Subject: Tray for 3.5 inch drives

We build storage servers and need a hot-swap tray for 3.5 inch hard drives. Technicians change drives from the cold aisle while the server runs, without tools and without disturbing the neighbouring trays. We expect to use 200,000 a year and want to pay under 4 euros each, tooling apart.

The drive follows SFF-8301: 101.6 ±0.25 mm wide, 26.1 high, up to 147 long and 0.8 kg, with #6-32 holes in its sides. It plugs straight into our backplane. Mating takes up to 120 N over the last 5 mm, and the hand should need no more than 25 N. Unlocking must be able to bring the drive at least 5 mm off again. Once home, the tray stays there against a 100 N pull on its front, and doesn't rattle. The release point is in our hot-swap green.

The bay exists. Its walls are 105.6 mm apart, with grooves for runners 10 high, centred on the drive's side holes and 111.2 apart over their floors. The left wall, seen from the aisle, has an opening 3 deep and 12 long that starts 6 behind the bay's front face, 11 to 20 above the drive's base. Bays repeat at 112.2 across and 27.4 in height. A shut tray may stand 20 mm ahead of that face, and an empty one may weigh 150 g.

Fans draw air in through the front. The drive gives off up to 25 W, and the air should warm by no more than 15 K. The front must also screen radio noise and lead static to the chassis or the next tray; air holes in the screen stay under 6 mm corner to corner. Plastics, labels apart, are UL 94 V-0.

Our contract maker does moulding, machining, die casting, extrusion, press work and assembly, and buys in springs, plating, turned parts and fasteners.

# The design

**What the bay and the plug demand**

Three things set the design: 120 N at the plug against 25 N at the hand, a narrow gap between drive and bay wall, and a front that passes air but not radio noise.

The widest drive is 101.85 mm and the bay walls are 105.6 apart, which leaves 1.9 mm a side for structure and running clearance. I draw the tray upside down, with the drive's base at the top. Seen from the rear, its left side is then also the left side that the technician sees from the aisle.

**A lever across the front**

A plain handle would need the full 120 N, so the hand needs a lever. The opening in the left wall gives it a fixed edge to pull on. I put the pivot 45 mm left of centre, with a short nose that reaches into the opening and a bar that runs 81.5 mm the other way.

The nose bears at most 9.4 mm from the pivot. A hand 75 mm out therefore needs 120 / (1 + 75/9.4) = 13 N, and about 1 N more for the return spring. A bar half as long would need about 26 N and fail. One just 10 mm shorter would take 24 N, before friction, from a hand that pushes straight back where mating begins; this one takes 21 N. With 5 mm more, the released hook would swing into the bezel's right wall.

The lever opens by 55 degrees. Its nose then lies just inside the tray's outer face and passes the bay's mouth. A heel beside the nose works the other way: its round toe meets the bay's face at 20 degrees and has pushed the tray out by 6.2 mm at 55. Fully out, the heel is 0.8 mm short of the next tray's front.

**Two sheets, because one can't do both jobs**

The frame is a U of 1.2 mm steel: a shelf across the front and two long arms, 102.0 mm apart inside. Outside they measure 104.4, which leaves 0.6 mm to each bay wall. A moulded frame would have about 1.3 mm for the same arm. At 9 GPa, glass-filled nylon would be some 18 times less stiff, and it would not conduct. Steel of 1.5 mm would add about 20 g to a frame of about 80 g and use up nearly all the mass allowance.

The screen needs springy contacts. Fingers cut from the 1.2 mm frame would push with about 75 N each at 0.5 mm of travel. So the shield is a second piece, of 0.4 mm stainless spring strip 301. Each of its six fingers touches at a dimple 15 mm from the root. The rate is E·w·t³/4L³ = 193,000 × 5.7 × 0.064 / (4 × 3375) = 5 N/mm, and the stress at 0.5 mm is about 260 MPa. They stand 1.5 mm proud; the next tray leaves them 1.0.

The shield folds down into a wall with 76 square holes of 3.9 mm at 5 × 4.7 pitch. Corner to corner a hole measures 5.2 mm. The wall's foot springs against four upturned lips on the shelf. Two rivets a side join the sheets, so that the pivot's load can't turn a flange. They are countersunk, since only 0.6 mm is free outside the arm, and blind, since the inside is hard to reach.

**Runners that the screws don't squeeze**

Each groove takes a polyamide rail, 3.2 × 10 mm, with a tapered tip. If the drive's screws clamped the plastic, it would creep and the screws would loosen. So a steel collar, 0.7 mm high, is drawn from the arm round each hole. The screw seats on the collar, and its head traps the rail with 0.1 mm of play. The rail itself snaps onto two barbed tabs bent from the arm, so an empty tray keeps its rails.

With a drive screwed in, the rails have 0.8 mm of side play. A strip spring under the right rail takes it out. Its three bows press on the bay wall with 12 to 14 N by estimate, more than the drive's 8 N weight, and push the tray toward the wall that the nose hooks into.

**A latch that rocks**

A hook moulded in one with the lever would have to flex 2 mm over about 15 mm. At 1.6 mm thick that is a strain of about 2%, close to the break of glass-filled PBT. A separate latch on a 2 mm coiled pin avoids this, and can be moulded in green. Its catch reaches 2.0 mm in behind a bezel fin 1.5 mm thick and has a square face, so a pull on the tray can't cam it open. A 30 degree ramp lets it snap in. The thumb needs about 4 to 6 N.

The lever's torsion spring gives about 83 N mm when shut. On release it throws the lever out until the heel meets the bay's face, which shows the technician what to grip.

**Processes that serve 4 euros at 200,000 a year**

- Frame, shield and side spring come off progressive dies, with no machining. The frame is tumbled and nickel plated. The shield is too thin to tumble, so its burrs face inward. Its blank lies at 45 degrees on the strip, so that no bend runs along the rolling direction.
- Bezel (PC-ABS), lever (glass-filled PBT), latch (PC) and rails (PA6) are injection moulded in V-0 grades, with draft and cored sections. The lever is stiff because it carries the force; the bezel needs slides for its lugs. Lever and rails are lubricated grades: at a friction coefficient of 0.2 on the bay's steel, a push straight back would take about 29 N, and at 0.15 it takes 26 N.
- The pivot pin is cold headed, with a hollow tail that is flared in place. The lever spring is wound on a wire former and the latch spring is coiled. The label is die-cut film.
- The four rivets and the latch pin are standard bought parts.

The bezel needs no fasteners. Its skirt fills the space between shelf and finger plate, and its lugs stand in both.

**Order of assembly**

The label goes on the shelf. The bezel is lowered onto the shelf, then the shield onto the bezel, and the rivets lock all three. Lever, latch spring, latch, latch pin and lever spring form a sub-assembly. It enters from the front 4.5 mm to the right of its place and slides left, so that the nose enters its window. The pivot pin drops through and is flared. The side spring hooks onto the right arm's tabs, and the rails snap on over them.

**Check against the brief**

- Drive fit: met, as long as the press shop holds the inside width at 101.9 mm or more. At 102.0 the widest drive has 0.15 mm to spare, and the longest lies 0.3 mm behind the shelf's ears.
- Bay fit: met for the rails, which measure 110.8 mm over both, in grooves of 111.2. The nose is to be tested: it ends 0.4 mm short of its opening's floor in a centred tray, and has next to nothing left once the side spring has pushed the tray across. Drive, rail and hinge play must be summed, and the nose shortened to suit, before the lever's mould is released.
- Hand force: missed for a push straight back. Before friction it is about 14 N with the lever nearly shut, and 15 N where mating begins and the lever stands aslant, if the hand pushes square to it. A push straight back takes about 21 N there. But the slanting nose also presses the tray sideways onto its rail. At a friction coefficient of 0.15, the estimate for lubricated grades, the square push rises to about 20 N and the straight one to 26 N. So the nose's face must be reshaped to press less to the side, and the force measured, friction included, before the moulds for lever, rails and bezel are released. The model doesn't have that nose yet.
- Plugging in: open. The drive's connector end lies 172.3 mm behind the bay's face; the buyer has yet to say where the backplane stands.
- Travel: met for the 5 mm asked. The nose can draw the tray in from 6 mm out, and the heel brings it 6.2 mm out.
- 100 N pull: to be tested. Pulled at the rim, the tray loads the catch with only about 13 N. Pulled at the lever's free end, it puts about 120 N on the bezel's 1.5 × 4 mm keeper fin, whose stress must be worked out before the bezel's mould is made.
- Rattle: to be tested.
- Swap without tools or moving neighbours: met at nominal sizes for a drive that is already in a tray, though narrowly: the opened heel stays 0.8 mm clear of the next tray's front. Fitting a drive into a tray takes a screwdriver. Whether spares wait ready in trays is to be asked of the buyer.
- Front projection: met, 15.5 mm of the 20 allowed.
- Mass: met, 128 g of 150.
- Cooling: 25 W at 15 K needs 25 / (1.2 × 1005 × 15) = 1.4 l/s, or 1.2 m/s through the wall's 1,150 mm². Round the drive only about 200 mm² are free, which makes about 7 m/s. The fans' pressure for that has to be worked out. The bezel and lever add resistance, so the flow is to be tested.
- Air holes: met, 5.2 mm against a limit of 6. Screening as a whole is to be tested, because the fingers touch only every 14.7 mm, and small gaps remain at the wall's four corners and slits of 0.2 mm down its sides.
- Static path through screws, frame, rivets and fingers: to be tested.
- V-0 plastics and green release: the grades are V-0, to be confirmed at the thinnest wall, 0.6 mm under the screw heads in the rails. The latch is green, its shade to be matched to the buyer's.
- Price: not costed; the 4 euros stay open until the maker quotes. Die-stamped sheet, snap-on rails and a bezel without screws serve it.

Two more points stay open. The lever spring works at about 1,250 MPa, the price of fitting it round the hinge, so its set needs a life test. The jaw between nose and heel is the lever's most stressed place, at an estimated 52 MPa under a 25 N hand; this too is to be tested.

design.py (build123d, millimetres) builds the pieces and their assembly, and ends with product, the parts list, where each made piece names the folder of its shop programs. Its other words: bodies: what moves as one, the first standing still; joins: how the copies of a body hold; joints: a tree, each at 0 in the pose drawn; after: joints that move first; holds_by: the pair that keeps a setting, or hand, or load; flexible: thin and springy; stops: copies that meet at the end of a range; springs: their two ends; order: each copy with the way it comes from, and how far; show: about six seconds of the product at work; stands: false if it is held, hung or bolted down; mounted: what a wall, door or bench holds; set: formed after fitting; part_of: the larger machine; carries: the load of its use; yearly: how many are made in a year; spec: the ratings, loads, sizes and flows of such a product; tools: tool points with their payload.

FILE: design.py
"""3.5 inch hot-swap drive tray. It lies fingers up, with its open rear toward -y; y = 0 is the perforated wall."""
from math import cos, radians, sin, tan

from build123d import *


# Drive seat: SFF-8301, 101.6 wide and 26.1 high, with three #6-32 holes in each side; the drive's base lies on the fingers' side
HALF = 102 / 2                                          # inside face of an arm
DRIVE_H, DRIVE_HOLE = 26.1, 6.35                        # its height, and that of its holes over its base
SCREW_YS = [-19.2 - d for d in (0, 60, 101.6)]          # the longest drive ends 16.9 before the first hole, clear of the ears
SCREW_HOLE, COLLAR_H = 3.8, 0.7                         # each screw's head seats on a steel collar drawn from the arm

# The bay is the maker's own: its walls stand 0.6 off the arms, and the floors of its grooves 0.2 off the rails
# The bezel's rim seats on the bay's face, which is 4 wide or more beside the lever
# Trays lie 112.2 apart across and 27.4 in height, where the next shelf presses the fingers 0.5
LAND = 6                                                # from that face to the nose's opening in the left wall, beside the groove

# Front block
PLAY, FIT = 0.3, 0.1                                    # clearances: one that outlasts two pieces' tolerances, and that of a close seat
HEIGHT, DEPTH = DRIVE_H + PLAY, 23                      # the drive is flush with the finger plate, and lies just inside the shelf
CORNER_X, CORNER_Y = 48, 21                             # shelf and finger plate are cut back at their front corners
PIVOT = (-45, 15.5)
DRAFT = 1

# Frame
T, R = 1.2, 1                                           # sheet, inside radius
ARM_END, ARM_LOW, ARM_CORNER = -139.5, 8, 3
ARM_ROOT, RAMP_TO = 1.2, -12
LIP_TOP, LIP_END, LIP_GAP, LIP_CORNER = 5, 45.5, 7, 0.6
GAP_XS = [5 + 28.5 * i for i in (-1, 0, 1)]
EAR_END = -2
RELIEF = 0.7                                            # a notch runs so far past its bend, which narrows the ears
TABS = [(-32.2, -1), (-106.8, 1)]                       # rail tabs: y of the root, and the way the window runs from it
WINDOW_L, WINDOW_H, NECK_W = 6.8, 8.4, 3
BARB_W, TIP_W, BARB_AT, TAB_OUT = 4.6, 2.8, 1.9, 3      # the tab's barbed head
NOSE_WINDOW_L = 11                                      # in the left arm

# Shield
ST, SIDE_GAP = 0.4, 0.1                                 # strip, gap to the arms
SR = 4 * ST                                             # the least inside radius of spring strip
VENT, VENT_CORNER, VENT_PITCH, VENT_COLS, VENT_ROWS, VENT_Z = 3.9, 0.4, (5, 4.7), 19, 4, 14
NOTCH_X, NOTCH_Y = 48.5, 3
WALL_HALF, WALL_TOP, WALL_FOOT, WALL_TAB_W, WALL_TAB_Z = 50.8, 24, 2.3, 6.6, 0.4
FINGER_PITCH, FINGER_SLANT = 14.7, 45
FINGER_ROOTS = [(-43.2 + FINGER_PITCH * i, 5.7) for i in range(6)]
FINGER_W, FINGER_L, FINGER_SLOT = 5.7, 18, 1
SLOT_BACK = 0.5                                         # the slots end clear of the wall's bend
FINGER_RISE, FINGER_R, TIP_RADII = 4, 3, (3, 1.5)
DIMPLE_AT, DIMPLE_D, DIMPLE_H = 15, 2.6, 0.45
LUG_FINGERS, LUG_FROM, LUG_TO = (1, 4), 6.5, 17.2       # a window lies left of these fingers
RIVET_D, RIVET_HOLE, RIVET_HEAD, RIVET_CONE = 2.4, 2.5, 4.5, 120
FLANGE_LOW, RIVETS = 17.5, [(6.6, 22), (13, 22)]        # two a side, so that the pivot's load can't turn the flange

# Bezel
BEZEL_W, BEZEL_D, SKIRT_Y = 108.4, 5, 11
LUG_W, LUG_L, LUG_CORNER, LUG_SHIFT = 3, 2, 0.5, 2.9    # shift: from the finger's root
BEZEL_WALL, SKIRT_W, SKIRT_WALL = 2, 100.2, 1.6
FIN, FIN_PITCH, KEEPER_D = 1.5, 10, 4                   # each fin stands in line with a web of the wall
RIVET_ROOM = (44.5, 15.3, 19.2)                         # the skirt's upper corners are cut back to this x, y and z

# Lever, about its pivot
LEVER_H, LEVER_WALL, LEVER_BORE, LEVER_OPEN = 12, 2, 4.3, 55
HUB_R, BOSS_D, NOSE_R, NOSE_H, NOSE_TIP = 5, 6.8, 10.4, 7.2, 3.3
HEEL_REACH, HEEL_END, HEEL_ROOT, TOE_R = 12.2, -0.4, 8, 0.8                 # as the lever stands open
LEVER_BACK, LEVER_FRONT, LEVER_END, BOX_WALL = 6.5, 19.5, 81.5, 1.6
BOW_FROM, BOW_TO, NECK_FROM, NECK_TO = 8.5, 61.5, 7, 12
NOSE_ROOT, THROAT, THROAT_R = 5.4, 4.2, 2               # the floor of the jaw between nose and heel
LATCH_AT = (77.5, 10)                                   # further out, the released hook would meet the bezel's right wall

# Lever spring: 83 N mm when shut, 32 when open
COIL_D, COIL_WIRE, COIL_PITCH, COIL_TURNS, COIL_FREE = 8.4, 0.9, 0.95, 4, 90
LEVER_LEG, FIXED_LEG = (10, 11), (265, 10)              # direction and length: one lies on the lever's back, one on the shield's flange

# Latch, about its pin
LATCH_H, LATCH_TURN, LATCH_PIN, LATCH_PIN_BORE = 7.6, 14, 2, 1.2
LATCH_FACE, LATCH_SIDE, PAD_TOP, HOOK_END = -3, 7, 13, -20.5
CATCH, CATCH_LAND, CATCH_RAMP = 2, 0.6, 30
SPUR_END, REST_PROUD = -7, 0.6                          # a spur rests on a pad of the lever, far behind the pin, and so aims the hook
RIB_R, RIB_YS = 0.7, [4.5 + 2 * i for i in range(4)]
SPRING_D, SPRING_WIRE, SPRING_L, SPRING_FREE, SPRING_COILS, SPRING_ARM = 4.6, 0.6, 10, 13, 8, 5
PEG_D, PEG_L = 3, 2.5

# Pivot pin
PIN_D, PIN_HOLE, PIN_PROUD = 4, 4.1, 0.4
TAIL_D, TAIL_BORE, TAIL_HOLE, TAIL_SINK, FLARE_D = 3, 1.8, 3.1, 4.5, 4.3    # its hollow tail is flared in the shelf

# Rails: they run in the bay's two grooves
RAIL_T, RAIL_H, RAIL_FRONT, RAIL_TAPER, RAIL_END = 3.2, 10, -2, -127, -138
RAIL_BAR, RAIL_TIP = (RAIL_H / 2, 4.4, 1), (2.5, 1.2, 2.2)      # half height at the arm and outside, width of the chamfer
RAIL_WALL, PAD_D, COUNTERBORE = 1.4, 9, 7.2             # for #6-32 pan heads, 6.9 across and 2.46 high
BRIDGE_L, BRIDGE_SLIT = 17, 1
SCREW_FLOAT = 1                                         # polyamide swells in damp air, so the outer holes are slots

# Side spring
STRIP_T, STRIP_R, CREST_R = 0.3, 3, 30                  # a crest so round can be pressed flat, and takes no set
SPINE_LOW, STRIP_TOP, STRIP_EAR, KEY_SLIDE = 12.8, 24.5, 4, 2.6
LEAF_W, LEAF_SLOT, LEAF_L, LEAF_RISE = 3.5, 0.8, 11, 7
LEAF_PITCH, LEAF_FOOT, LEAF_CORNER = 35, 4, 1

# Label
LABEL_W, LABEL_D, LABEL_T, LABEL_CORNER, LABEL_AT = 30, 8, 0.1, 1, (-1, 6.5)

# Worked out
MID, SCREW_Z, COLLAR_D = HEIGHT / 2, HEIGHT - DRIVE_HOLE, SCREW_HOLE + T
LIP_EDGES = [-LIP_END, *[x + s * LIP_GAP / 2 for x in GAP_XS for s in (-1, 1)], LIP_END]
LIPS = list(zip(LIP_EDGES[::2], LIP_EDGES[1::2]))
TAB_YS = [y + way * (R + T) / 2 for y, way in TABS]     # middle of a tab with its bend
WALL_BEND, SIDE_BEND, FOLD_Z = ST + SR, HALF - SIDE_GAP - ST - SR, HEIGHT - ST - SR     # where the shield's bends start and end
SLOT_H = LEVER_H + 2 * PLAY
NOSE_Y, NOSE_TOP, STOP_Y = DEPTH - LAND - PIVOT[1], NOSE_H - LEVER_H / 2, CORNER_Y - PIVOT[1]       # about the pivot
SKIRT_LOW, SKIRT_TOP = T, HEIGHT - ST
LUG_XS, LUG_Y = [FINGER_ROOTS[i][0] + LUG_SHIFT for i in LUG_FINGERS], LUG_TO - FIT - LUG_L / 2
LUG_SLOT = (LUG_W + 2 * FIT, LUG_L + 2 * FIT, LUG_CORNER + FIT)             # in the shelf
KEEPER_X = PIVOT[0] + LATCH_AT[0]                       # the fin that the latch hooks behind
FIN_XS = [KEEPER_X + FIN_PITCH * i for i in range(-6, 1)]
STEM, BARB, CATCH_Y = FIN / 2 + PLAY, FIN / 2 - CATCH, SKIRT_Y - PLAY - PIVOT[1] - LATCH_AT[1]
HOOK_TIP = BARB + (CATCH_Y - CATCH_LAND - HOOK_END) * tan(radians(CATCH_RAMP))
REST_X, REST_Y = LATCH_AT[0] + LATCH_FACE, LATCH_AT[1] + SPUR_END - PLAY     # the pad's rear corner, about the pivot
COIL_ANGLE = 360 * COIL_TURNS + FIXED_LEG[0] - LEVER_LEG[0] - 180
PAD_ROOM = (PAD_D + SCREW_FLOAT) / 2 + 2 * PLAY
STRIP_REAR, STRIP_FRONT, SPINE_TOP = SCREW_YS[-1] + PAD_ROOM, TAB_YS[0] + STRIP_EAR + KEY_SLIDE, SCREW_Z - PAD_D / 2 - PLAY
LEAF_ROOTS = [STRIP_REAR + LEAF_FOOT + LEAF_PITCH * i for i in range(3)]
LEAF_LOW, LEAF_HIGH = SPINE_LOW - LEAF_SLOT - LEAF_W, SPINE_LOW - LEAF_SLOT


def mirrored(corners):
    return [(-x, *rest) for x, *rest in reversed(corners)]


def when_open(x, y, *radius):
    """A corner of the lever, given by where it stands when the lever is open."""
    return *tuple(Vector(x, y).rotate(Axis.Z, -LEVER_OPEN))[:2], *radius


# Outlines: each corner is (x, y) or (x, y, radius)
SHELF_FRONT = [(CORNER_X, CORNER_Y, 0.8), (CORNER_X, DEPTH, 1)]
SHELF_EAR = [(LIP_END, R + RELIEF, 0.55), (LIP_END + T, R + RELIEF, 0.55), (LIP_END + T, EAR_END, 0.8),
             (HALF - R - RELIEF, EAR_END, 0.8), (HALF - R - RELIEF, ARM_ROOT, 0.6)]
ARM = [(CORNER_Y, HEIGHT, 1), (ARM_END, HEIGHT, ARM_CORNER), (ARM_END, ARM_LOW, ARM_CORNER), (RAMP_TO, ARM_LOW, 3), (ARM_ROOT, T + R + RELIEF, 0.6)]
NOSE_WINDOW = (PIVOT[1] + NOSE_Y + PLAY - NOSE_WINDOW_L / 2, MID + NOSE_TOP - NOSE_H / 2, NOSE_WINDOW_L, NOSE_H + 4 * PLAY, 0.6)    # y, z, sizes
TAB_WINDOW = [(NECK_W / 2, -RELIEF, 0.6), (WINDOW_H / 2, -RELIEF, 0.6), (WINDOW_H / 2, WINDOW_L, 0.6)]
TAB_HEAD = [(NECK_W / 2, BARB_AT - R), (BARB_W / 2, BARB_AT - R, 0.2), (TIP_W / 2, TAB_OUT - R, 0.6)]

PLATE_NOTCH = (NOTCH_X, NOTCH_Y, 0.35)
WALL_SIDE = [(WALL_HALF, WALL_FOOT, 1.5), (WALL_HALF, WALL_TOP, 0.3), (NOTCH_X, WALL_TOP, 0.3)]
WALL_TABS = [(x + s * WALL_TAB_W / 2, z, 0.5) for x in GAP_XS for s, z in ((-1, WALL_FOOT), (-1, WALL_TAB_Z), (1, WALL_TAB_Z), (1, WALL_FOOT))]
SIDE_FLANGE = [(NOTCH_Y, FLANGE_LOW, 1), (CORNER_Y - 1, FLANGE_LOW, 1), (CORNER_Y, FOLD_Z)]
FINGER_TIP = [(s * FINGER_W / 2, FINGER_L, r) for s, r in zip((-1, 1), TIP_RADII)]
SLOT_END = [(FINGER_W / 2 + FINGER_SLOT, -SLOT_BACK, 0.45), (FINGER_W / 2, -SLOT_BACK, 0.45)]
SLOT_TIP = [(s * (FINGER_W / 2 + FINGER_SLOT), FINGER_L + FINGER_SLOT, r + FINGER_SLOT) for s, r in zip((-1, 1), TIP_RADII)]
FINGER_GAP = mirrored(SLOT_END) + SLOT_TIP + SLOT_END

HEEL = [when_open(-HEEL_REACH, BOW_FROM, 12), when_open(-HEEL_REACH, HEEL_END, TOE_R), when_open(-HEEL_ROOT, STOP_Y, TOE_R)]
NOSE = [when_open(-THROAT, STOP_Y, THROAT_R), (-NOSE_ROOT, NOSE_Y, 4), (-NOSE_R, NOSE_Y, 1), (-NOSE_R, NOSE_Y - NOSE_TIP, 1),
        (-HUB_R, -HUB_R, 4), (NECK_FROM, -HUB_R, HUB_R), (NECK_TO, LEVER_BACK, 1)]
BAR_CORE = [(16.3, 8.5, 0.8), (16.3, 14.8, 0.8), (1.5, 13, 0.8), (6.5, 8.5, 2)]
NECK_CORE = [(4.4, -2.5, 0.8), (6.2, -2.5, 0.8), (9.5, 6, 0.8), (5.6, 6, 0.8)]
LATCH_REST = [(REST_X - REST_PROUD - BOX_WALL, LEVER_BACK, 1), (REST_X - REST_PROUD - BOX_WALL, REST_Y, 0.8), (REST_X + 1, REST_Y, 1)]
SPUR = [(LATCH_FACE, SPUR_END, 0.3), (LATCH_FACE + BOX_WALL, SPUR_END, 0.6)]
LATCH = [*SPUR, (STEM, LATCH_FACE + 0.6, 0.8), (STEM, CATCH_Y, 0.3), (BARB, CATCH_Y), (BARB, CATCH_Y - CATCH_LAND, 0.5),
         (HOOK_TIP, HOOK_END, 1), (LATCH_SIDE, HOOK_END, 2), (LATCH_SIDE, PAD_TOP, 1.5), (1, PAD_TOP, 3), (LATCH_FACE, PAD_TOP - 2.5, 2)]
LATCH_CORE = [(STEM + BOX_WALL, HOOK_END + BOX_WALL, 0.6), (LATCH_SIDE - BOX_WALL, HOOK_END + BOX_WALL, 0.6), (LATCH_SIDE - BOX_WALL, PAD_TOP - BOX_WALL, 0.6),
              (1, PAD_TOP - BOX_WALL, 1.5), (LATCH_FACE + BOX_WALL, PAD_TOP - 3.3, 0.6), (LATCH_FACE + BOX_WALL, 2.8, 0.6), (STEM + BOX_WALL, 2.8, 1.5)]
PIN_BODY = [(TAIL_D / 2, T), (PIN_D / 2, T, 0.1), (PIN_D / 2, HEIGHT + PIN_PROUD, 0.2), (0, HEIGHT + PIN_PROUD)]
PIN_HOLLOW = [(0, T), (TAIL_BORE / 2, T)]

STRIP_EARS = [(STRIP_FRONT, SPINE_LOW, 1), (STRIP_FRONT, STRIP_TOP, 1), (SCREW_YS[1] + PAD_ROOM, STRIP_TOP, 1), (SCREW_YS[1] + PAD_ROOM, SPINE_TOP, 1),
              (SCREW_YS[1] - PAD_ROOM, SPINE_TOP, 1), (SCREW_YS[1] - PAD_ROOM, STRIP_TOP, 1), (STRIP_REAR, STRIP_TOP, 1)]
LEAF_FEET = [[(y - LEAF_FOOT, SPINE_LOW, 0.5), (y - LEAF_FOOT, LEAF_LOW, 0.5), (y, LEAF_LOW), (y, LEAF_HIGH),
              (y - RELIEF, LEAF_HIGH, 0.35), (y - RELIEF, SPINE_LOW, 0.35)] for y in LEAF_ROOTS]
del LEAF_FEET[0][0]                                     # the rearmost foot is the strip's end


def lip_gap(x):
    """The floor of the notch between two lips."""
    return [(x - LIP_GAP / 2, R + RELIEF, 0.6), (x + LIP_GAP / 2, R + RELIEF, 0.6)]


def lug_window(finger):
    """The opening between a finger and the slot of the one to its left."""
    (x, y), slant = FINGER_ROOTS[finger], radians(FINGER_SLANT)
    right, left = x - FINGER_W / 2 / sin(slant), x - FINGER_PITCH + (FINGER_W + FINGER_SLOT) / 2 / sin(slant)
    return [(edge + (at - y) / tan(slant), at) for edge, at in ((left, LUG_FROM), (right, LUG_FROM), (right, LUG_TO), (left, LUG_TO))]


def keyhole(y):
    """The side spring passes over a tab's barbs at the wide end, and slides onto its neck."""
    end, neck, barbs = (R + T) / 2 + FIT, NECK_W / 2 + FIT, BARB_W / 2 + 2 * FIT
    side = [(-end, neck), (end, neck), (end, barbs), (end + KEY_SLIDE, barbs)]
    return [(y + dy, SCREW_Z + s * dz, 0.2) for s in (1, -1) for dy, dz in side[::s]]


def outline(corners):
    """A face from corners, rounded where they give a radius."""
    with BuildSketch() as sketch:
        Polygon(*[c[:2] for c in corners], align=None)
        for x, y, radius in [c for c in corners if len(c) == 3]:
            fillet(sketch.vertices().sort_by_distance((x, y, 0))[0], radius)
    face = sketch.face()
    return face if face.normal_at().Z > 0 else -face


def symmetric(side):
    return outline(side + mirrored(side))


def bend(width, t, radius, angle=90):
    """The round of a bend that starts on the x axis and turns up from +y; the sheet lies under z = 0."""
    with BuildPart() as curve:
        with BuildSketch(Plane.XZ):
            Rectangle(width, t, align=(Align.CENTER, Align.MAX))
        revolve(axis=Axis((0, 0, radius), (1, 0, 0)), revolution_arc=angle)
    return curve.part


def beyond(radius, angle=90):
    """Where the sheet runs on after that bend."""
    return Pos(0, 0, radius) * Rot(angle, 0, 0) * Pos(0, 0, -radius)


def across(y):
    """A sketch plane across the tray at y, with x and z as its axes; it faces the rear."""
    return Plane.XZ.offset(-y)


def rail_tab():
    with BuildPart() as tab:
        add(bend(NECK_W, T, R))
        with BuildSketch(beyond(R)):
            add(symmetric([(NECK_W / 2, 0), *TAB_HEAD]))
        extrude(amount=-T)
    return tab.part


def make_frame():
    with BuildPart() as frame:
        # Shelf
        with BuildSketch():
            side = [(LIP_END, R), *SHELF_EAR, (HALF - R, ARM_ROOT), (HALF - R, CORNER_Y), *SHELF_FRONT]
            gaps = [c for x in GAP_XS for c in ((x - LIP_GAP / 2, R), *lip_gap(x), (x + LIP_GAP / 2, R))]
            add(outline(gaps + side + mirrored(side)))
            with Locations(*[(x, LUG_Y) for x in LUG_XS]):
                RectangleRounded(*LUG_SLOT, mode=Mode.SUBTRACT)
        extrude(amount=T)
        with Locations(Plane((*PIVOT, 0), z_dir=(0, 0, -1))):
            CounterSinkHole(TAIL_HOLE / 2, TAIL_SINK / 2, T, 90)
        # Lips: they stiffen the shelf and back the wall's foot
        for left, right in LIPS:
            root, half = Pos((left + right) / 2, R, T) * Rot(0, 0, 180), (right - left) / 2
            add(root * bend(2 * half, T, R))
            with BuildSketch(root * beyond(R)):
                add(symmetric([(half, 0), (half, LIP_TOP - T - R, LIP_CORNER)]))
            extrude(amount=-T)
        # Arms; the left one has a window for the lever's nose, and its front edge stops the heel
        for side in (1, -1):
            add(Pos(side * (HALF - R), (ARM_ROOT + CORNER_Y) / 2, T) * Rot(0, 0, -90 * side) * bend(CORNER_Y - ARM_ROOT, T, R))
            with BuildSketch(Plane.YZ.offset(side * HALF)):
                add(outline([(ARM_ROOT, T + R), (CORNER_Y, T + R), *ARM]))
                with Locations(*[Location((y, SCREW_Z), -90 * way) for y, way in TABS]):
                    add(symmetric([(NECK_W / 2, 0), *TAB_WINDOW]), mode=Mode.SUBTRACT)
                if side < 0:
                    with Locations(NOSE_WINDOW[:2]):
                        RectangleRounded(*NOSE_WINDOW[2:], mode=Mode.SUBTRACT)
            extrude(amount=side * T)
            for d, mode in ((COLLAR_D, Mode.ADD), (SCREW_HOLE, Mode.SUBTRACT)):
                with BuildSketch(Plane.YZ.offset(side * HALF)):
                    with Locations(*[(y, SCREW_Z) for y in SCREW_YS]):
                        Circle(d / 2)
                extrude(amount=side * (T + COLLAR_H), mode=mode)
            with Locations(*[Plane((side * (HALF + T), y, SCREW_Z), (0, 0, -side * way), (side, 0, 0)) for y, way in TABS]):
                add(rail_tab())
            with Locations(*[Plane((side * (HALF + T), *at), z_dir=(side, 0, 0)) for at in RIVETS]):
                CounterSinkHole(RIVET_HOLE / 2, RIVET_HEAD / 2, T, RIVET_CONE)
    return frame.part


def spring_finger():
    flat = beyond(FINGER_R, FINGER_RISE)
    dimple = flat * Pos(0, DIMPLE_AT)
    with BuildPart() as finger:
        add(bend(FINGER_W, ST, FINGER_R, FINGER_RISE))
        with BuildSketch(flat):
            add(outline([(FINGER_W / 2, 0), (-FINGER_W / 2, 0), *FINGER_TIP]))
        extrude(amount=-ST)
        for drop, mode in ((0, Mode.ADD), (ST, Mode.SUBTRACT)):     # the contact dimple and its hollow
            with BuildSketch(dimple * Pos(0, 0, -drop) * Rot(90, 0, 0)):
                add(outline([(0, 0), (DIMPLE_D / 2, 0), (DIMPLE_D / 2 - DIMPLE_H, DIMPLE_H, ST / 2), (0, DIMPLE_H)]))
            revolve(axis=Axis(dimple), mode=mode)
    return finger.part

def make_shield():
    roots = [Location(root, FINGER_SLANT - 90) for root in FINGER_ROOTS]
    with BuildPart() as shield:
        # Finger plate
        with BuildSketch(Plane.XY.offset(HEIGHT)):
            add(symmetric([(NOTCH_X, WALL_BEND), PLATE_NOTCH, (SIDE_BEND, NOTCH_Y), (SIDE_BEND, CORNER_Y), *SHELF_FRONT]))
            with Locations(*roots):
                add(outline([*FINGER_GAP, (FINGER_W / 2, 0), (-FINGER_W / 2, 0)]), mode=Mode.SUBTRACT)
            for finger in LUG_FINGERS:
                add(outline(lug_window(finger)), mode=Mode.SUBTRACT)
            with Locations(PIVOT):
                Circle(PIN_HOLE / 2, mode=Mode.SUBTRACT)
        extrude(amount=-ST)
        with Locations(*[Pos(0, 0, HEIGHT) * root for root in roots]):
            add(spring_finger())
        # Perforated wall; it springs against the frame's lips, and three tabs at its foot stand between them
        add(Pos(0, WALL_BEND, HEIGHT - ST) * Rot(180, 0, 0) * bend(2 * NOTCH_X, ST, SR))
        with BuildSketch(across(0)):
            side = [*WALL_SIDE, (NOTCH_X, FOLD_Z)]
            add(outline(WALL_TABS + side + mirrored(side)))
            with Locations((0, VENT_Z)), GridLocations(*VENT_PITCH, VENT_COLS, VENT_ROWS):
                RectangleRounded(VENT, VENT, VENT_CORNER, mode=Mode.SUBTRACT)
        extrude(amount=-ST)
        # Side flanges for the rivets
        for side in (1, -1):
            add(Pos(side * SIDE_BEND, (NOTCH_Y + CORNER_Y) / 2, HEIGHT - ST) * Rot(180, 0, -90 * side) * bend(CORNER_Y - NOTCH_Y, ST, SR))
            with BuildSketch(Plane.YZ.offset(side * (HALF - SIDE_GAP))):
                add(outline([(NOTCH_Y, FOLD_Z), *SIDE_FLANGE]))
                with Locations(*RIVETS):
                    Circle(RIVET_HOLE / 2, mode=Mode.SUBTRACT)
            extrude(amount=-side * ST)
    return shield.part


def bezel_vents():
    """The air ways between the fins, drawn from the rear; the hook passes through the wide one"""
    low, high, end = SKIRT_LOW + SKIRT_WALL, SKIRT_TOP - SKIRT_WALL, SKIRT_W / 2 - SKIRT_WALL
    fins = FIN_XS + [end + FIN / 2]
    cells = [(a + FIN / 2, b - FIN / 2, low, high) for a, b in zip(fins, fins[1:])]
    cells += [(-end, fins[0] - FIN / 2, *zs) for zs in ((low, MID - SLOT_H / 2 - FIN), (MID + SLOT_H / 2 + FIN, high))]
    with BuildPart() as vents:
        with BuildSketch(across(SKIRT_Y)):
            for x0, x1, z0, z1 in cells:
                with Locations(((x0 + x1) / 2, (z0 + z1) / 2)):
                    RectangleRounded(x1 - x0, z1 - z0, 0.6)
        extrude(amount=SKIRT_Y - DEPTH - BEZEL_WALL, taper=DRAFT / 2)
    return vents.part


def bezel_channel():
    """The lever's room, drawn from the front. The fin before the keeper stops the lever; at the hinge the room runs right through"""
    stop, keeper = PIVOT[1] + LEVER_BACK, KEEPER_X - FIN_PITCH / 2
    steps = [(-BEZEL_W, FIN_XS[0] - FIN / 2, SKIRT_Y), (-BEZEL_W, keeper - FIN_PITCH, stop - 2 * PLAY), (-BEZEL_W, keeper + FIN_PITCH, stop),
             (keeper, keeper + FIN_PITCH, SKIRT_Y + KEEPER_D)]
    with BuildPart() as channel:
        for left, right, floor in steps:
            with BuildSketch(across(DEPTH + BEZEL_D)):
                with Locations(((left + right) / 2, MID)):
                    Rectangle(right - left, SLOT_H + 2 * FIT)
            extrude(amount=DEPTH + BEZEL_D - floor, taper=DRAFT / 2)
    return channel.part


def make_bezel():
    with BuildPart() as bezel:
        # Rim
        with BuildSketch(across(DEPTH)):
            with Locations((0, MID)):
                RectangleRounded(BEZEL_W, HEIGHT, 0.8)
        extrude(amount=-BEZEL_D, taper=DRAFT)
        fillet(bezel.edges().group_by(Axis.Y)[-1], 0.5)
        # The grille is sunk in it
        with BuildSketch(across(DEPTH + BEZEL_D)):
            with Locations((0, MID)):
                RectangleRounded(BEZEL_W - 2 * BEZEL_WALL, HEIGHT - 2 * BEZEL_WALL, 1)
        extrude(amount=BEZEL_D - BEZEL_WALL, taper=DRAFT, mode=Mode.SUBTRACT)
        # Skirt: it fills the room between shelf and finger plate, backs the fingers, and has lugs that stand in both
        with BuildSketch(across(DEPTH)):
            with Locations((0, (SKIRT_LOW + SKIRT_TOP) / 2)):
                RectangleRounded(SKIRT_W, SKIRT_TOP - SKIRT_LOW, SR)
        extrude(amount=DEPTH - SKIRT_Y, taper=DRAFT / 2)
        for root, top in ((SKIRT_TOP - PLAY, HEIGHT), (SKIRT_LOW + PLAY, FIT)):
            with BuildSketch(Plane.XY.offset(root)):
                with Locations(*[(x, LUG_Y) for x in LUG_XS]):
                    RectangleRounded(LUG_W, LUG_L, LUG_CORNER)
            extrude(amount=top - root, taper=2 * DRAFT)
        # Room for the front rivets and the pivot pin
        x, y, z = RIVET_ROOM
        with BuildSketch(across(SKIRT_Y)):
            with Locations(*[(s * (x + HALF) / 2, (z + HEIGHT) / 2) for s in (1, -1)]):
                Rectangle(HALF - x, HEIGHT - z)
        extrude(amount=SKIRT_Y - y, taper=DRAFT, mode=Mode.SUBTRACT)
        with BuildSketch():
            with Locations((PIVOT[0], SKIRT_Y)):
                SlotCenterToCenter(2 * (PIVOT[1] - SKIRT_Y), PIN_D + 2 * PLAY, rotation=90)
        extrude(amount=HEIGHT, mode=Mode.SUBTRACT)
        add(bezel_vents(), mode=Mode.SUBTRACT)
        add(bezel_channel(), mode=Mode.SUBTRACT)
    return bezel.part


def lever_vents():
    """Air ways through the lever, in line with the bezel's, up to the latch spring's box."""
    box = LATCH_AT[0] + LATCH_FACE - SPRING_L - BOX_WALL
    with BuildPart() as vents:
        with BuildSketch(across(LEVER_FRONT + 1)):
            for left in [x + FIN / 2 - PIVOT[0] for x in FIN_XS if x - PIVOT[0] < box]:
                with Locations((left, 0)):
                    RectangleRounded(min(FIN_PITCH - FIN, box - left), LEVER_H - 2 * LEVER_WALL + FIT, 0.8, align=(Align.MIN, Align.CENTER))
        extrude(amount=LEVER_FRONT - LEVER_BACK + 2, taper=DRAFT / 2)
    return vents.part


def latch_pocket():
    """The room for spring and latch in the lever's free end; the pad behind it and the end of its front wall are the latch's stops."""
    turn, (x, y) = radians(LATCH_TURN), LATCH_AT
    pressed = (LATCH_FACE - (LEVER_FRONT - y) * sin(turn)) / cos(turn)
    rooms = [(LEVER_BACK + BOX_WALL, LEVER_FRONT - BOX_WALL, LATCH_FACE - SPRING_L), (REST_Y - 1, y, LATCH_FACE),
             (REST_Y + BOX_WALL, y, LATCH_FACE - REST_PROUD), (y, LEVER_FRONT + 1, pressed)]
    with BuildPart() as pocket:
        for y0, y1, floor in rooms:
            with BuildSketch(Plane.YZ.offset(x + LATCH_SIDE)):
                with Locations(((y0 + y1) / 2, 0)):
                    Rectangle(y1 - y0, LATCH_H + 2 * PLAY)
            extrude(amount=floor - LATCH_SIDE, taper=DRAFT / 2)
    return pocket.part


def lever_body(hinge_end, to):
    """The bowed bar with its heel, drafted from the parting at the nose's top to the height given."""
    parting = Plane.XY.offset(NOSE_TOP)
    corners = [*HEEL, *hinge_end, *LATCH_REST, (LEVER_END, LEVER_BACK, 3), (LEVER_END, LEVER_FRONT, 7)]
    with BuildPart() as body:
        with BuildSketch(parting) as plan:
            with BuildLine():
                TangentArc((BOW_TO, LEVER_FRONT), HEEL[0][:2], tangent=(-1, 0))
                Polyline(*[c[:2] for c in corners], (BOW_TO, LEVER_FRONT))
            make_face()
            for x, y, radius in corners:
                fillet(plan.vertices().sort_by_distance((x, y, 0))[0], radius)
        extrude(amount=abs(to - NOSE_TOP), dir=(0, 0, to))
        draft(body.faces().sort_by(Axis.Z)[1:-1], parting if to > 0 else -parting, DRAFT)
    return body.part


def make_lever():
    """The nose bears on the front edge of the opening in the bay's wall, below the rail's groove. The heel's round toe
    meets the bay's face when the lever is 20 degrees open, and pushes the tray out by 6."""
    turn = radians(LEVER_OPEN)
    with BuildPart() as lever:
        add(lever_body(NOSE, -LEVER_H / 2))
        add(lever_body([((STOP_Y - LEVER_BACK * cos(turn)) / sin(turn), LEVER_BACK, 1)], LEVER_H / 2))
        # Boss for the lever spring
        with BuildSketch(Plane.XY.offset(NOSE_TOP)):
            Circle(BOSS_D / 2)
        extrude(amount=LEVER_H / 2 - NOSE_TOP, taper=DRAFT)
        # The hinge end is cored out down to a web, and the bore is cored from both sides
        for side, core in ((1, BAR_CORE), (-1, BAR_CORE), (-1, NECK_CORE)):
            with BuildSketch(Plane.XY.offset(side * LEVER_H / 2)):
                add(outline(core))
            extrude(amount=side * (NOSE_TOP - LEVER_H / 2), taper=DRAFT, mode=Mode.SUBTRACT)
        for side in (1, -1):
            with BuildSketch(Plane.XY.offset(side * LEVER_H / 2)):
                Circle(LEVER_BORE / 2)
            extrude(amount=NOSE_TOP - side * LEVER_H / 2, taper=DRAFT / 2, mode=Mode.SUBTRACT)
        add(lever_vents(), mode=Mode.SUBTRACT)
        add(latch_pocket(), mode=Mode.SUBTRACT)
        # Spring peg, and the seat of the latch's pin
        with BuildSketch(Plane.YZ.offset(LATCH_AT[0] + LATCH_FACE - SPRING_L)):
            with Locations((LATCH_AT[1] + SPRING_ARM, 0)):
                Circle(PEG_D / 2)
        extrude(amount=PEG_L, taper=5)
        with Locations(LATCH_AT):
            Hole(LATCH_PIN / 2)
    return lever.part


def coil_leg(leg, hand, z):
    """Root and tip of a leg of the lever spring."""
    way = Vector(1, 0).rotate(Axis.Z, leg[0])
    root = way.rotate(Axis.Z, 90 * hand) * COIL_D / 2 + Vector(0, 0, z + COIL_WIRE / 2)
    return root, root + way * leg[1]


LOW_LEG, HIGH_LEG = coil_leg(LEVER_LEG, 1, 0), coil_leg(FIXED_LEG, -1, COIL_PITCH * COIL_ANGLE / 360)


def make_lever_spring():
    """It throws the released lever out and keeps it open; closing winds it up."""
    with BuildLine() as helix:
        Helix(COIL_PITCH, COIL_PITCH * COIL_ANGLE / 360, COIL_D / 2, center=(0, 0, COIL_WIRE / 2))
    with BuildPart() as spring:
        with BuildSketch(Plane(LOW_LEG[0], z_dir=LOW_LEG[1] - LOW_LEG[0])):
            Circle(COIL_WIRE / 2)
        sweep(path=helix.wire().rotate(Axis.Z, LEVER_LEG[0] + 90), is_frenet=True)
        for root, tip in (LOW_LEG, HIGH_LEG):
            extrude(spring.faces().filter_by(GeomType.PLANE).sort_by_distance(root)[0], (tip - root).length, dir=tip - root)
    return spring.part


def make_latch():
    with BuildPart() as latch:
        # Ribbed thumb pad in front of the pin, ramped hook behind it
        with BuildSketch():
            add(outline(LATCH))
            with Locations(*[(LATCH_SIDE - 0.2, y) for y in RIB_YS]):
                Circle(RIB_R)
        extrude(amount=LATCH_H / 2)
        draft(latch.faces().sort_by(Axis.Z)[1:-1], Plane.XY, DRAFT)
        # Cored out down to a web
        with BuildSketch(Plane.XY.offset(LATCH_H / 2)):
            add(outline(LATCH_CORE))
        extrude(amount=(BOX_WALL - LATCH_H) / 2, taper=DRAFT, mode=Mode.SUBTRACT)
        mirror(about=Plane.XY)
        # Spring peg and pin hole
        with BuildSketch(Plane.YZ.offset(LATCH_FACE + FIT)):
            with Locations((SPRING_ARM, 0)):
                Circle(PEG_D / 2)
        extrude(amount=-PEG_L, taper=10)
        Hole((LATCH_PIN + PLAY) / 2)
    return latch.part


def make_latch_spring():
    with BuildPart() as spring:
        with BuildSketch():
            Circle(SPRING_D / 2)
            Circle(SPRING_D / 2 - SPRING_WIRE, mode=Mode.SUBTRACT)
        extrude(amount=SPRING_L)
    return spring.part


def make_latch_pin():
    """Coiled spring pin as fitted: 2.2 across when free, it grips both walls of the lever."""
    with BuildPart() as pin:
        Cylinder(LATCH_PIN / 2, LEVER_H)
        Hole(LATCH_PIN_BORE / 2)
    return pin.part


def make_pivot_pin():
    """A shoulder rivet: its plain end stands in the finger plate, and its hollow tail is flared flush in the shelf."""
    sunk, wall = (TAIL_SINK - TAIL_D) / 2, (TAIL_D - TAIL_BORE) / 2
    flare = [(TAIL_BORE / 2, wall), (TAIL_D / 2, 0), (FLARE_D / 2, 0), (FLARE_D / 2, (TAIL_SINK - FLARE_D) / 2), (TAIL_D / 2, sunk)]
    with BuildPart() as pin:
        with BuildSketch(Plane.XZ):
            add(outline(PIN_BODY + PIN_HOLLOW + flare))
        revolve(axis=Axis.Z)
    return pin.part


def make_rivet():
    """Countersunk blind rivet as set; its head is flush at z = 0."""
    grip, head = T + SIDE_GAP + ST, (RIVET_HEAD - RIVET_D) / 2 / tan(radians(RIVET_CONE / 2))
    shank, bore, bulge, end = RIVET_D / 2, 0.7, 1.8, -grip - 2.5
    with BuildPart() as rivet:
        with BuildSketch(Plane.XZ):
            add(outline([(bore, 0), (RIVET_HEAD / 2, 0), (shank, -head), (shank, -grip), (bulge, -grip),
                         (bulge, -grip - 1.2, 0.5), (shank, -grip - 1.4), (shank, end), (bore, end)]))
        revolve(axis=Axis.Z)
    return rivet.part


def rail_section(inner, outer, chamfer_w):
    flat = RAIL_T - chamfer_w
    side = [(STRIP_T, inner), (flat, inner - (flat - STRIP_T) * tan(radians(DRAFT))), (RAIL_T, outer)]
    return outline(side + [(x, -z) for x, z in reversed(side)])


def make_rail():
    """x = 0 lies on the arm, z = 0 on the screws."""
    pocket, floor, clear = RAIL_H / 2 - RAIL_WALL, BARB_AT - FIT, (COUNTERBORE + SCREW_FLOAT) / 2 + RAIL_WALL
    with BuildPart() as rail:
        # Bar, with a tapered tip that finds the groove
        for y, sizes in ((RAIL_FRONT, RAIL_BAR), (RAIL_TAPER, RAIL_BAR), (RAIL_END, RAIL_TIP)):
            with BuildSketch(across(y)):
                add(rail_section(*sizes))
        loft(ruled=True)
        chamfer(rail.faces().sort_by(Axis.Y)[-1].edges().sort_by(Axis.X)[-1], 0.9)
        # Screw pads, with the side spring between them. They sit on the collars, which stand just proud: the heads trap the rail and don't squeeze it
        for d, x0, x1, mode in ((PAD_D, 0, STRIP_T, Mode.ADD), (COLLAR_D + 2 * FIT, 0, RAIL_T, Mode.SUBTRACT), (COUNTERBORE, COLLAR_H - FIT, RAIL_T, Mode.SUBTRACT)):
            with BuildSketch(Plane.YZ.offset(x0)):
                with Locations((SCREW_YS[1], 0)):
                    Circle(d / 2)
                with Locations(*[(y, 0) for y in SCREW_YS[::2]]):
                    SlotCenterToCenter(SCREW_FLOAT, d)
            extrude(amount=x1 - x0, mode=mode)
        # Pockets between the screws
        with BuildSketch(Plane.YZ.offset(RAIL_T)):
            for start, screw in zip([RAIL_FRONT - 2 * RAIL_WALL, *[y - clear for y in SCREW_YS]], SCREW_YS):
                with Locations(((start + screw + clear) / 2, 0)):
                    RectangleRounded(start - screw - clear, 2 * pocket, 0.6)
        extrude(amount=floor - RAIL_T, taper=DRAFT, mode=Mode.SUBTRACT)
        # Two bridges, fast at both ends, spread and close behind the barbs of each tab
        slit = pocket - FIT - BRIDGE_SLIT / 2
        with BuildSketch(Plane.YZ):
            for y, way in TABS:
                for z, width in ((0, NECK_W + 2 * FIT), (slit, BRIDGE_SLIT), (-slit, BRIDGE_SLIT)):
                    with Locations((y + way * (R + T / 2), z)):
                        RectangleRounded(BRIDGE_L, width, 0.45)
        extrude(amount=floor, mode=Mode.SUBTRACT)
    return rail.part


def spring_leaf():
    """A shallow bow whose tip lies on the arm."""
    flat = beyond(STRIP_R, LEAF_RISE)
    crest = flat * Pos(0, LEAF_L, -STRIP_T) * Rot(0, 180, 0)
    with BuildPart() as leaf:
        add(bend(LEAF_W, STRIP_T, STRIP_R, LEAF_RISE))
        with BuildSketch(flat):
            Rectangle(LEAF_W, LEAF_L, align=(Align.CENTER, Align.MIN))
        extrude(amount=-STRIP_T)
        add(crest * bend(LEAF_W, STRIP_T, CREST_R, 2 * LEAF_RISE))
        with BuildSketch(crest * beyond(CREST_R, 2 * LEAF_RISE)):
            add(symmetric([(LEAF_W / 2, 0), (LEAF_W / 2, LEAF_L, LEAF_CORNER)]))
        extrude(amount=-STRIP_T)
    return leaf.part


def make_side_spring():
    """With the arms screwed to a drive, the bay's wall presses its three bows by 0.7: they earth the tray and take out its play.
    x = 0 lies on the right arm."""
    with BuildPart() as spring:
        with BuildSketch(Plane.YZ):
            add(outline([c for foot in LEAF_FEET for c in foot] + STRIP_EARS))
            for y in TAB_YS:
                add(outline(keyhole(y)), mode=Mode.SUBTRACT)
        extrude(amount=STRIP_T)
        with Locations(*[Pos(STRIP_T, y, (LEAF_LOW + LEAF_HIGH) / 2) * Rot(0, 90, 0) for y in LEAF_ROOTS]):
            add(spring_leaf())
    return spring.part


def make_label():
    with BuildPart() as label:
        with BuildSketch():
            RectangleRounded(LABEL_W, LABEL_D, LABEL_CORNER)
        extrude(amount=LABEL_T)
    return label.part


HINGE, COIL_SEAT = (*PIVOT, MID), (*PIVOT, MID + NOSE_TOP)
LATCH_HINGE = (KEEPER_X, PIVOT[1] + LATCH_AT[1], MID)
SPRING_TIP = (KEEPER_X + LATCH_FACE, LATCH_HINGE[1] + SPRING_ARM, MID)

SPRING_SEAT = (SPRING_TIP[0] - SPRING_L, *SPRING_TIP[1:])

if __name__ == "__main__":
    rail, rivet = make_rail(), make_rivet()
    assembly = Compound(children=[
        Location((0, 0, 0)) * make_frame(),  # Frame-1
        Location((0, 0, 0)) * make_shield(),  # Shield-1
        Location((0, 0, 0)) * make_bezel(),  # Bezel-1
        Location(HINGE) * make_lever(),  # Lever-1
        Location(COIL_SEAT) * make_lever_spring(),  # Lever spring-1
        Location(LATCH_HINGE) * make_latch(),  # Latch-1
        Location(LATCH_HINGE) * make_latch_pin(),  # Latch pin-1
        Location(SPRING_SEAT, (0, 90, 0)) * make_latch_spring(),  # Latch spring-1
        Location((*PIVOT, 0)) * make_pivot_pin(),  # Pivot pin-1
        *[Location((s * (HALF + T), *at), (0, 90 * s, 0)) * rivet for s in (1, -1) for at in RIVETS],  # Rivet
        *[Location((s * (HALF + T), 0, SCREW_Z), (0, 90 - 90 * s, 0)) * rail for s in (1, -1)],  # Rail
        Location((HALF + T, 0, 0)) * make_side_spring(),  # Side spring-1
        Location((*LABEL_AT, T)) * make_label(),  # Label-1
    ])

product = {
    "name": "3.5 inch hot-swap drive tray",
    "yearly": 200000,
    "pieces": {
        "Frame": {"folder": "frame", "material": "steel DC01", "finish": "nickel"},
        "Shield": {"folder": "shield", "material": "stainless spring steel 301", "finish": "stainless steel"},
        "Bezel": {"folder": "bezel", "material": "PC-ABS V0", "finish": "black plastic"},
        "Lever": {"folder": "lever", "material": "PBT-GF30 V0 lubricated", "finish": "black plastic"},
        "Lever spring": {"folder": "lever_spring", "material": "stainless spring steel 301", "finish": "stainless steel", "flexible": True},
        "Latch": {"folder": "latch", "material": "PC V0", "finish": "#00917f plastic"},
        "Latch pin": {"bought": "coiled spring pin ISO 8751 2x12", "material": "stainless spring steel 301", "finish": "stainless steel", "grams": 0.2},
        "Latch spring": {"folder": "latch_spring", "material": "stainless steel 304", "finish": "stainless steel"},     # hard-drawn wire
        "Pivot pin": {"folder": "pivot_pin", "material": "bolt steel 23MnB4", "finish": "blackened steel", "set": True},
        "Rivet": {"bought": "countersunk blind rivet ISO 15980 2.4x6", "material": "cold-heading steel C10C", "finish": "zinc steel", "grams": 0.2, "set": True},
        "Rail": {"folder": "rail", "material": "PA6 V0 lubricated", "finish": "#2a2c2e plastic"},
        "Side spring": {"folder": "side_spring", "material": "stainless spring steel 301", "finish": "stainless steel", "flexible": True},
        "Label": {"folder": "label", "material": "PET", "finish": "white plastic"},
    },
    "bodies": {"frame": ["Frame-1"], "lever": ["Lever-1", "Latch pin-1"], "latch": ["Latch-1"]},
    "joins": [["Label-1", "Frame-1", "glue"], ["Pivot pin-1", "Frame-1", "stake"], ["Latch pin-1", "Lever-1", "press"],
              *[[f"Rivet-{n}", sheet, "stake"] for n in (1, 2, 3, 4) for sheet in ("Frame-1", "Shield-1")],
              *[[f"Rail-{n}", "Frame-1", "snap"] for n in (1, 2)]],
    "joints": [
        {"name": "lever", "type": "hinge", "on": "frame", "moves": "lever", "at": HINGE, "axis": [0, 0, 1], "range": [0, LEVER_OPEN],
         "after": {"latch": LATCH_TURN}, "holds_by": ["Latch-1", "Bezel-1"]},
        {"name": "latch", "type": "hinge", "on": "lever", "moves": "latch", "at": LATCH_HINGE, "axis": [0, 0, 1], "range": [0, LATCH_TURN]},
    ],
    "stops": [{"joint": "lever", "at": 0, "between": ["Lever-1", "Bezel-1"]}, {"joint": "lever", "at": LEVER_OPEN, "between": ["Lever-1", "Frame-1"]},
              {"joint": "latch", "at": 0, "between": ["Latch-1", "Lever-1"]}, {"joint": "latch", "at": LATCH_TURN, "between": ["Latch-1", "Lever-1"]}],
    "springs": [{"copy": "Latch spring-1", "from": ["lever", SPRING_SEAT], "to": ["latch", SPRING_TIP]},
                {"copy": "Lever spring-1", "from": ["frame", tuple(HIGH_LEG[1] + COIL_SEAT)], "to": ["lever", tuple(LOW_LEG[1] + COIL_SEAT)]}],
    "order": [
        {"put": ["Frame-1"]},
        {"put": ["Label-1"], "from": [0, 0, 1], "travel": 30},
        {"put": ["Bezel-1"], "from": [0, 0, 1], "travel": 30},
        {"put": ["Shield-1"], "from": [0, 0, 1], "travel": 30},
        {"put": ["Rivet-1", "Rivet-2"], "from": [1, 0, 0], "travel": 10},
        {"put": ["Rivet-3", "Rivet-4"], "from": [-1, 0, 0], "travel": 10},
        {"group": "handle", "steps": [{"put": ["Lever-1"]},
                                      {"put": ["Latch spring-1"], "from": [1, 0, 0], "travel": 25},
                                      {"put": ["Latch-1"], "from": [1, 0, 0], "travel": 15},
                                      {"put": ["Latch pin-1"], "from": [0, 0, 1], "travel": 15},
                                      {"put": ["Lever spring-1"], "from": [0, 0, 1], "travel": 10}]},
        {"put": ["@handle"], "path": [[NOSE_R - PIVOT[0] - HALF + FIT, 0, 0], [0, 25, 0]]},
        {"put": ["Pivot pin-1"], "from": [0, 0, 1], "travel": 30},
        {"put": ["Side spring-1"], "path": [[0, -KEY_SLIDE, 0], [10, 0, 0]]},
        {"put": ["Rail-1"], "from": [1, 0, 0], "travel": 10},
        {"put": ["Rail-2"], "from": [-1, 0, 0], "travel": 10},
    ],
    "show": [{"move": {"latch": LATCH_TURN}, "seconds": 0.7}, {"move": {"lever": LEVER_OPEN}, "seconds": 1}, {"move": {"latch": 0}, "seconds": 0.6},
             {"move": {"lever": 15}, "seconds": 2}, {"move": {"latch": LATCH_TURN}, "seconds": 0.4}, {"move": {"lever": 0}, "seconds": 0.7},
             {"move": {"latch": 0}, "seconds": 0.4}],
    "carries": [{"on": ["Rail-1", "Rail-2"], "newtons": 8}],
    "stands": False, "mounted": ["Rail-1", "Rail-2"], "part_of": "rack server",
    "spec": {"mates": [["Frame-1", "drive 3.5 bay"]],
             "swap": {"pull": [0, 1, 0], "grip": "Lever-1", "release": "latch", "tools": False},
             "air": {"in": [0, 1, 0], "watts": 25, "rise": 15},
             "size": [178, 110.8, 28], "grams": 128,
             # The hand that shuts the lever, and a pull on the latched tray, which the nose takes
             "loads": [{"joint": "lever", "newtons": 25},
                       {"on": "Lever-1", "newtons": 100, "way": [0, -1, 0], "at": [PIVOT[0] - NOSE_R + 2, PIVOT[1] + NOSE_Y, NOSE_WINDOW[1]]}]},
}
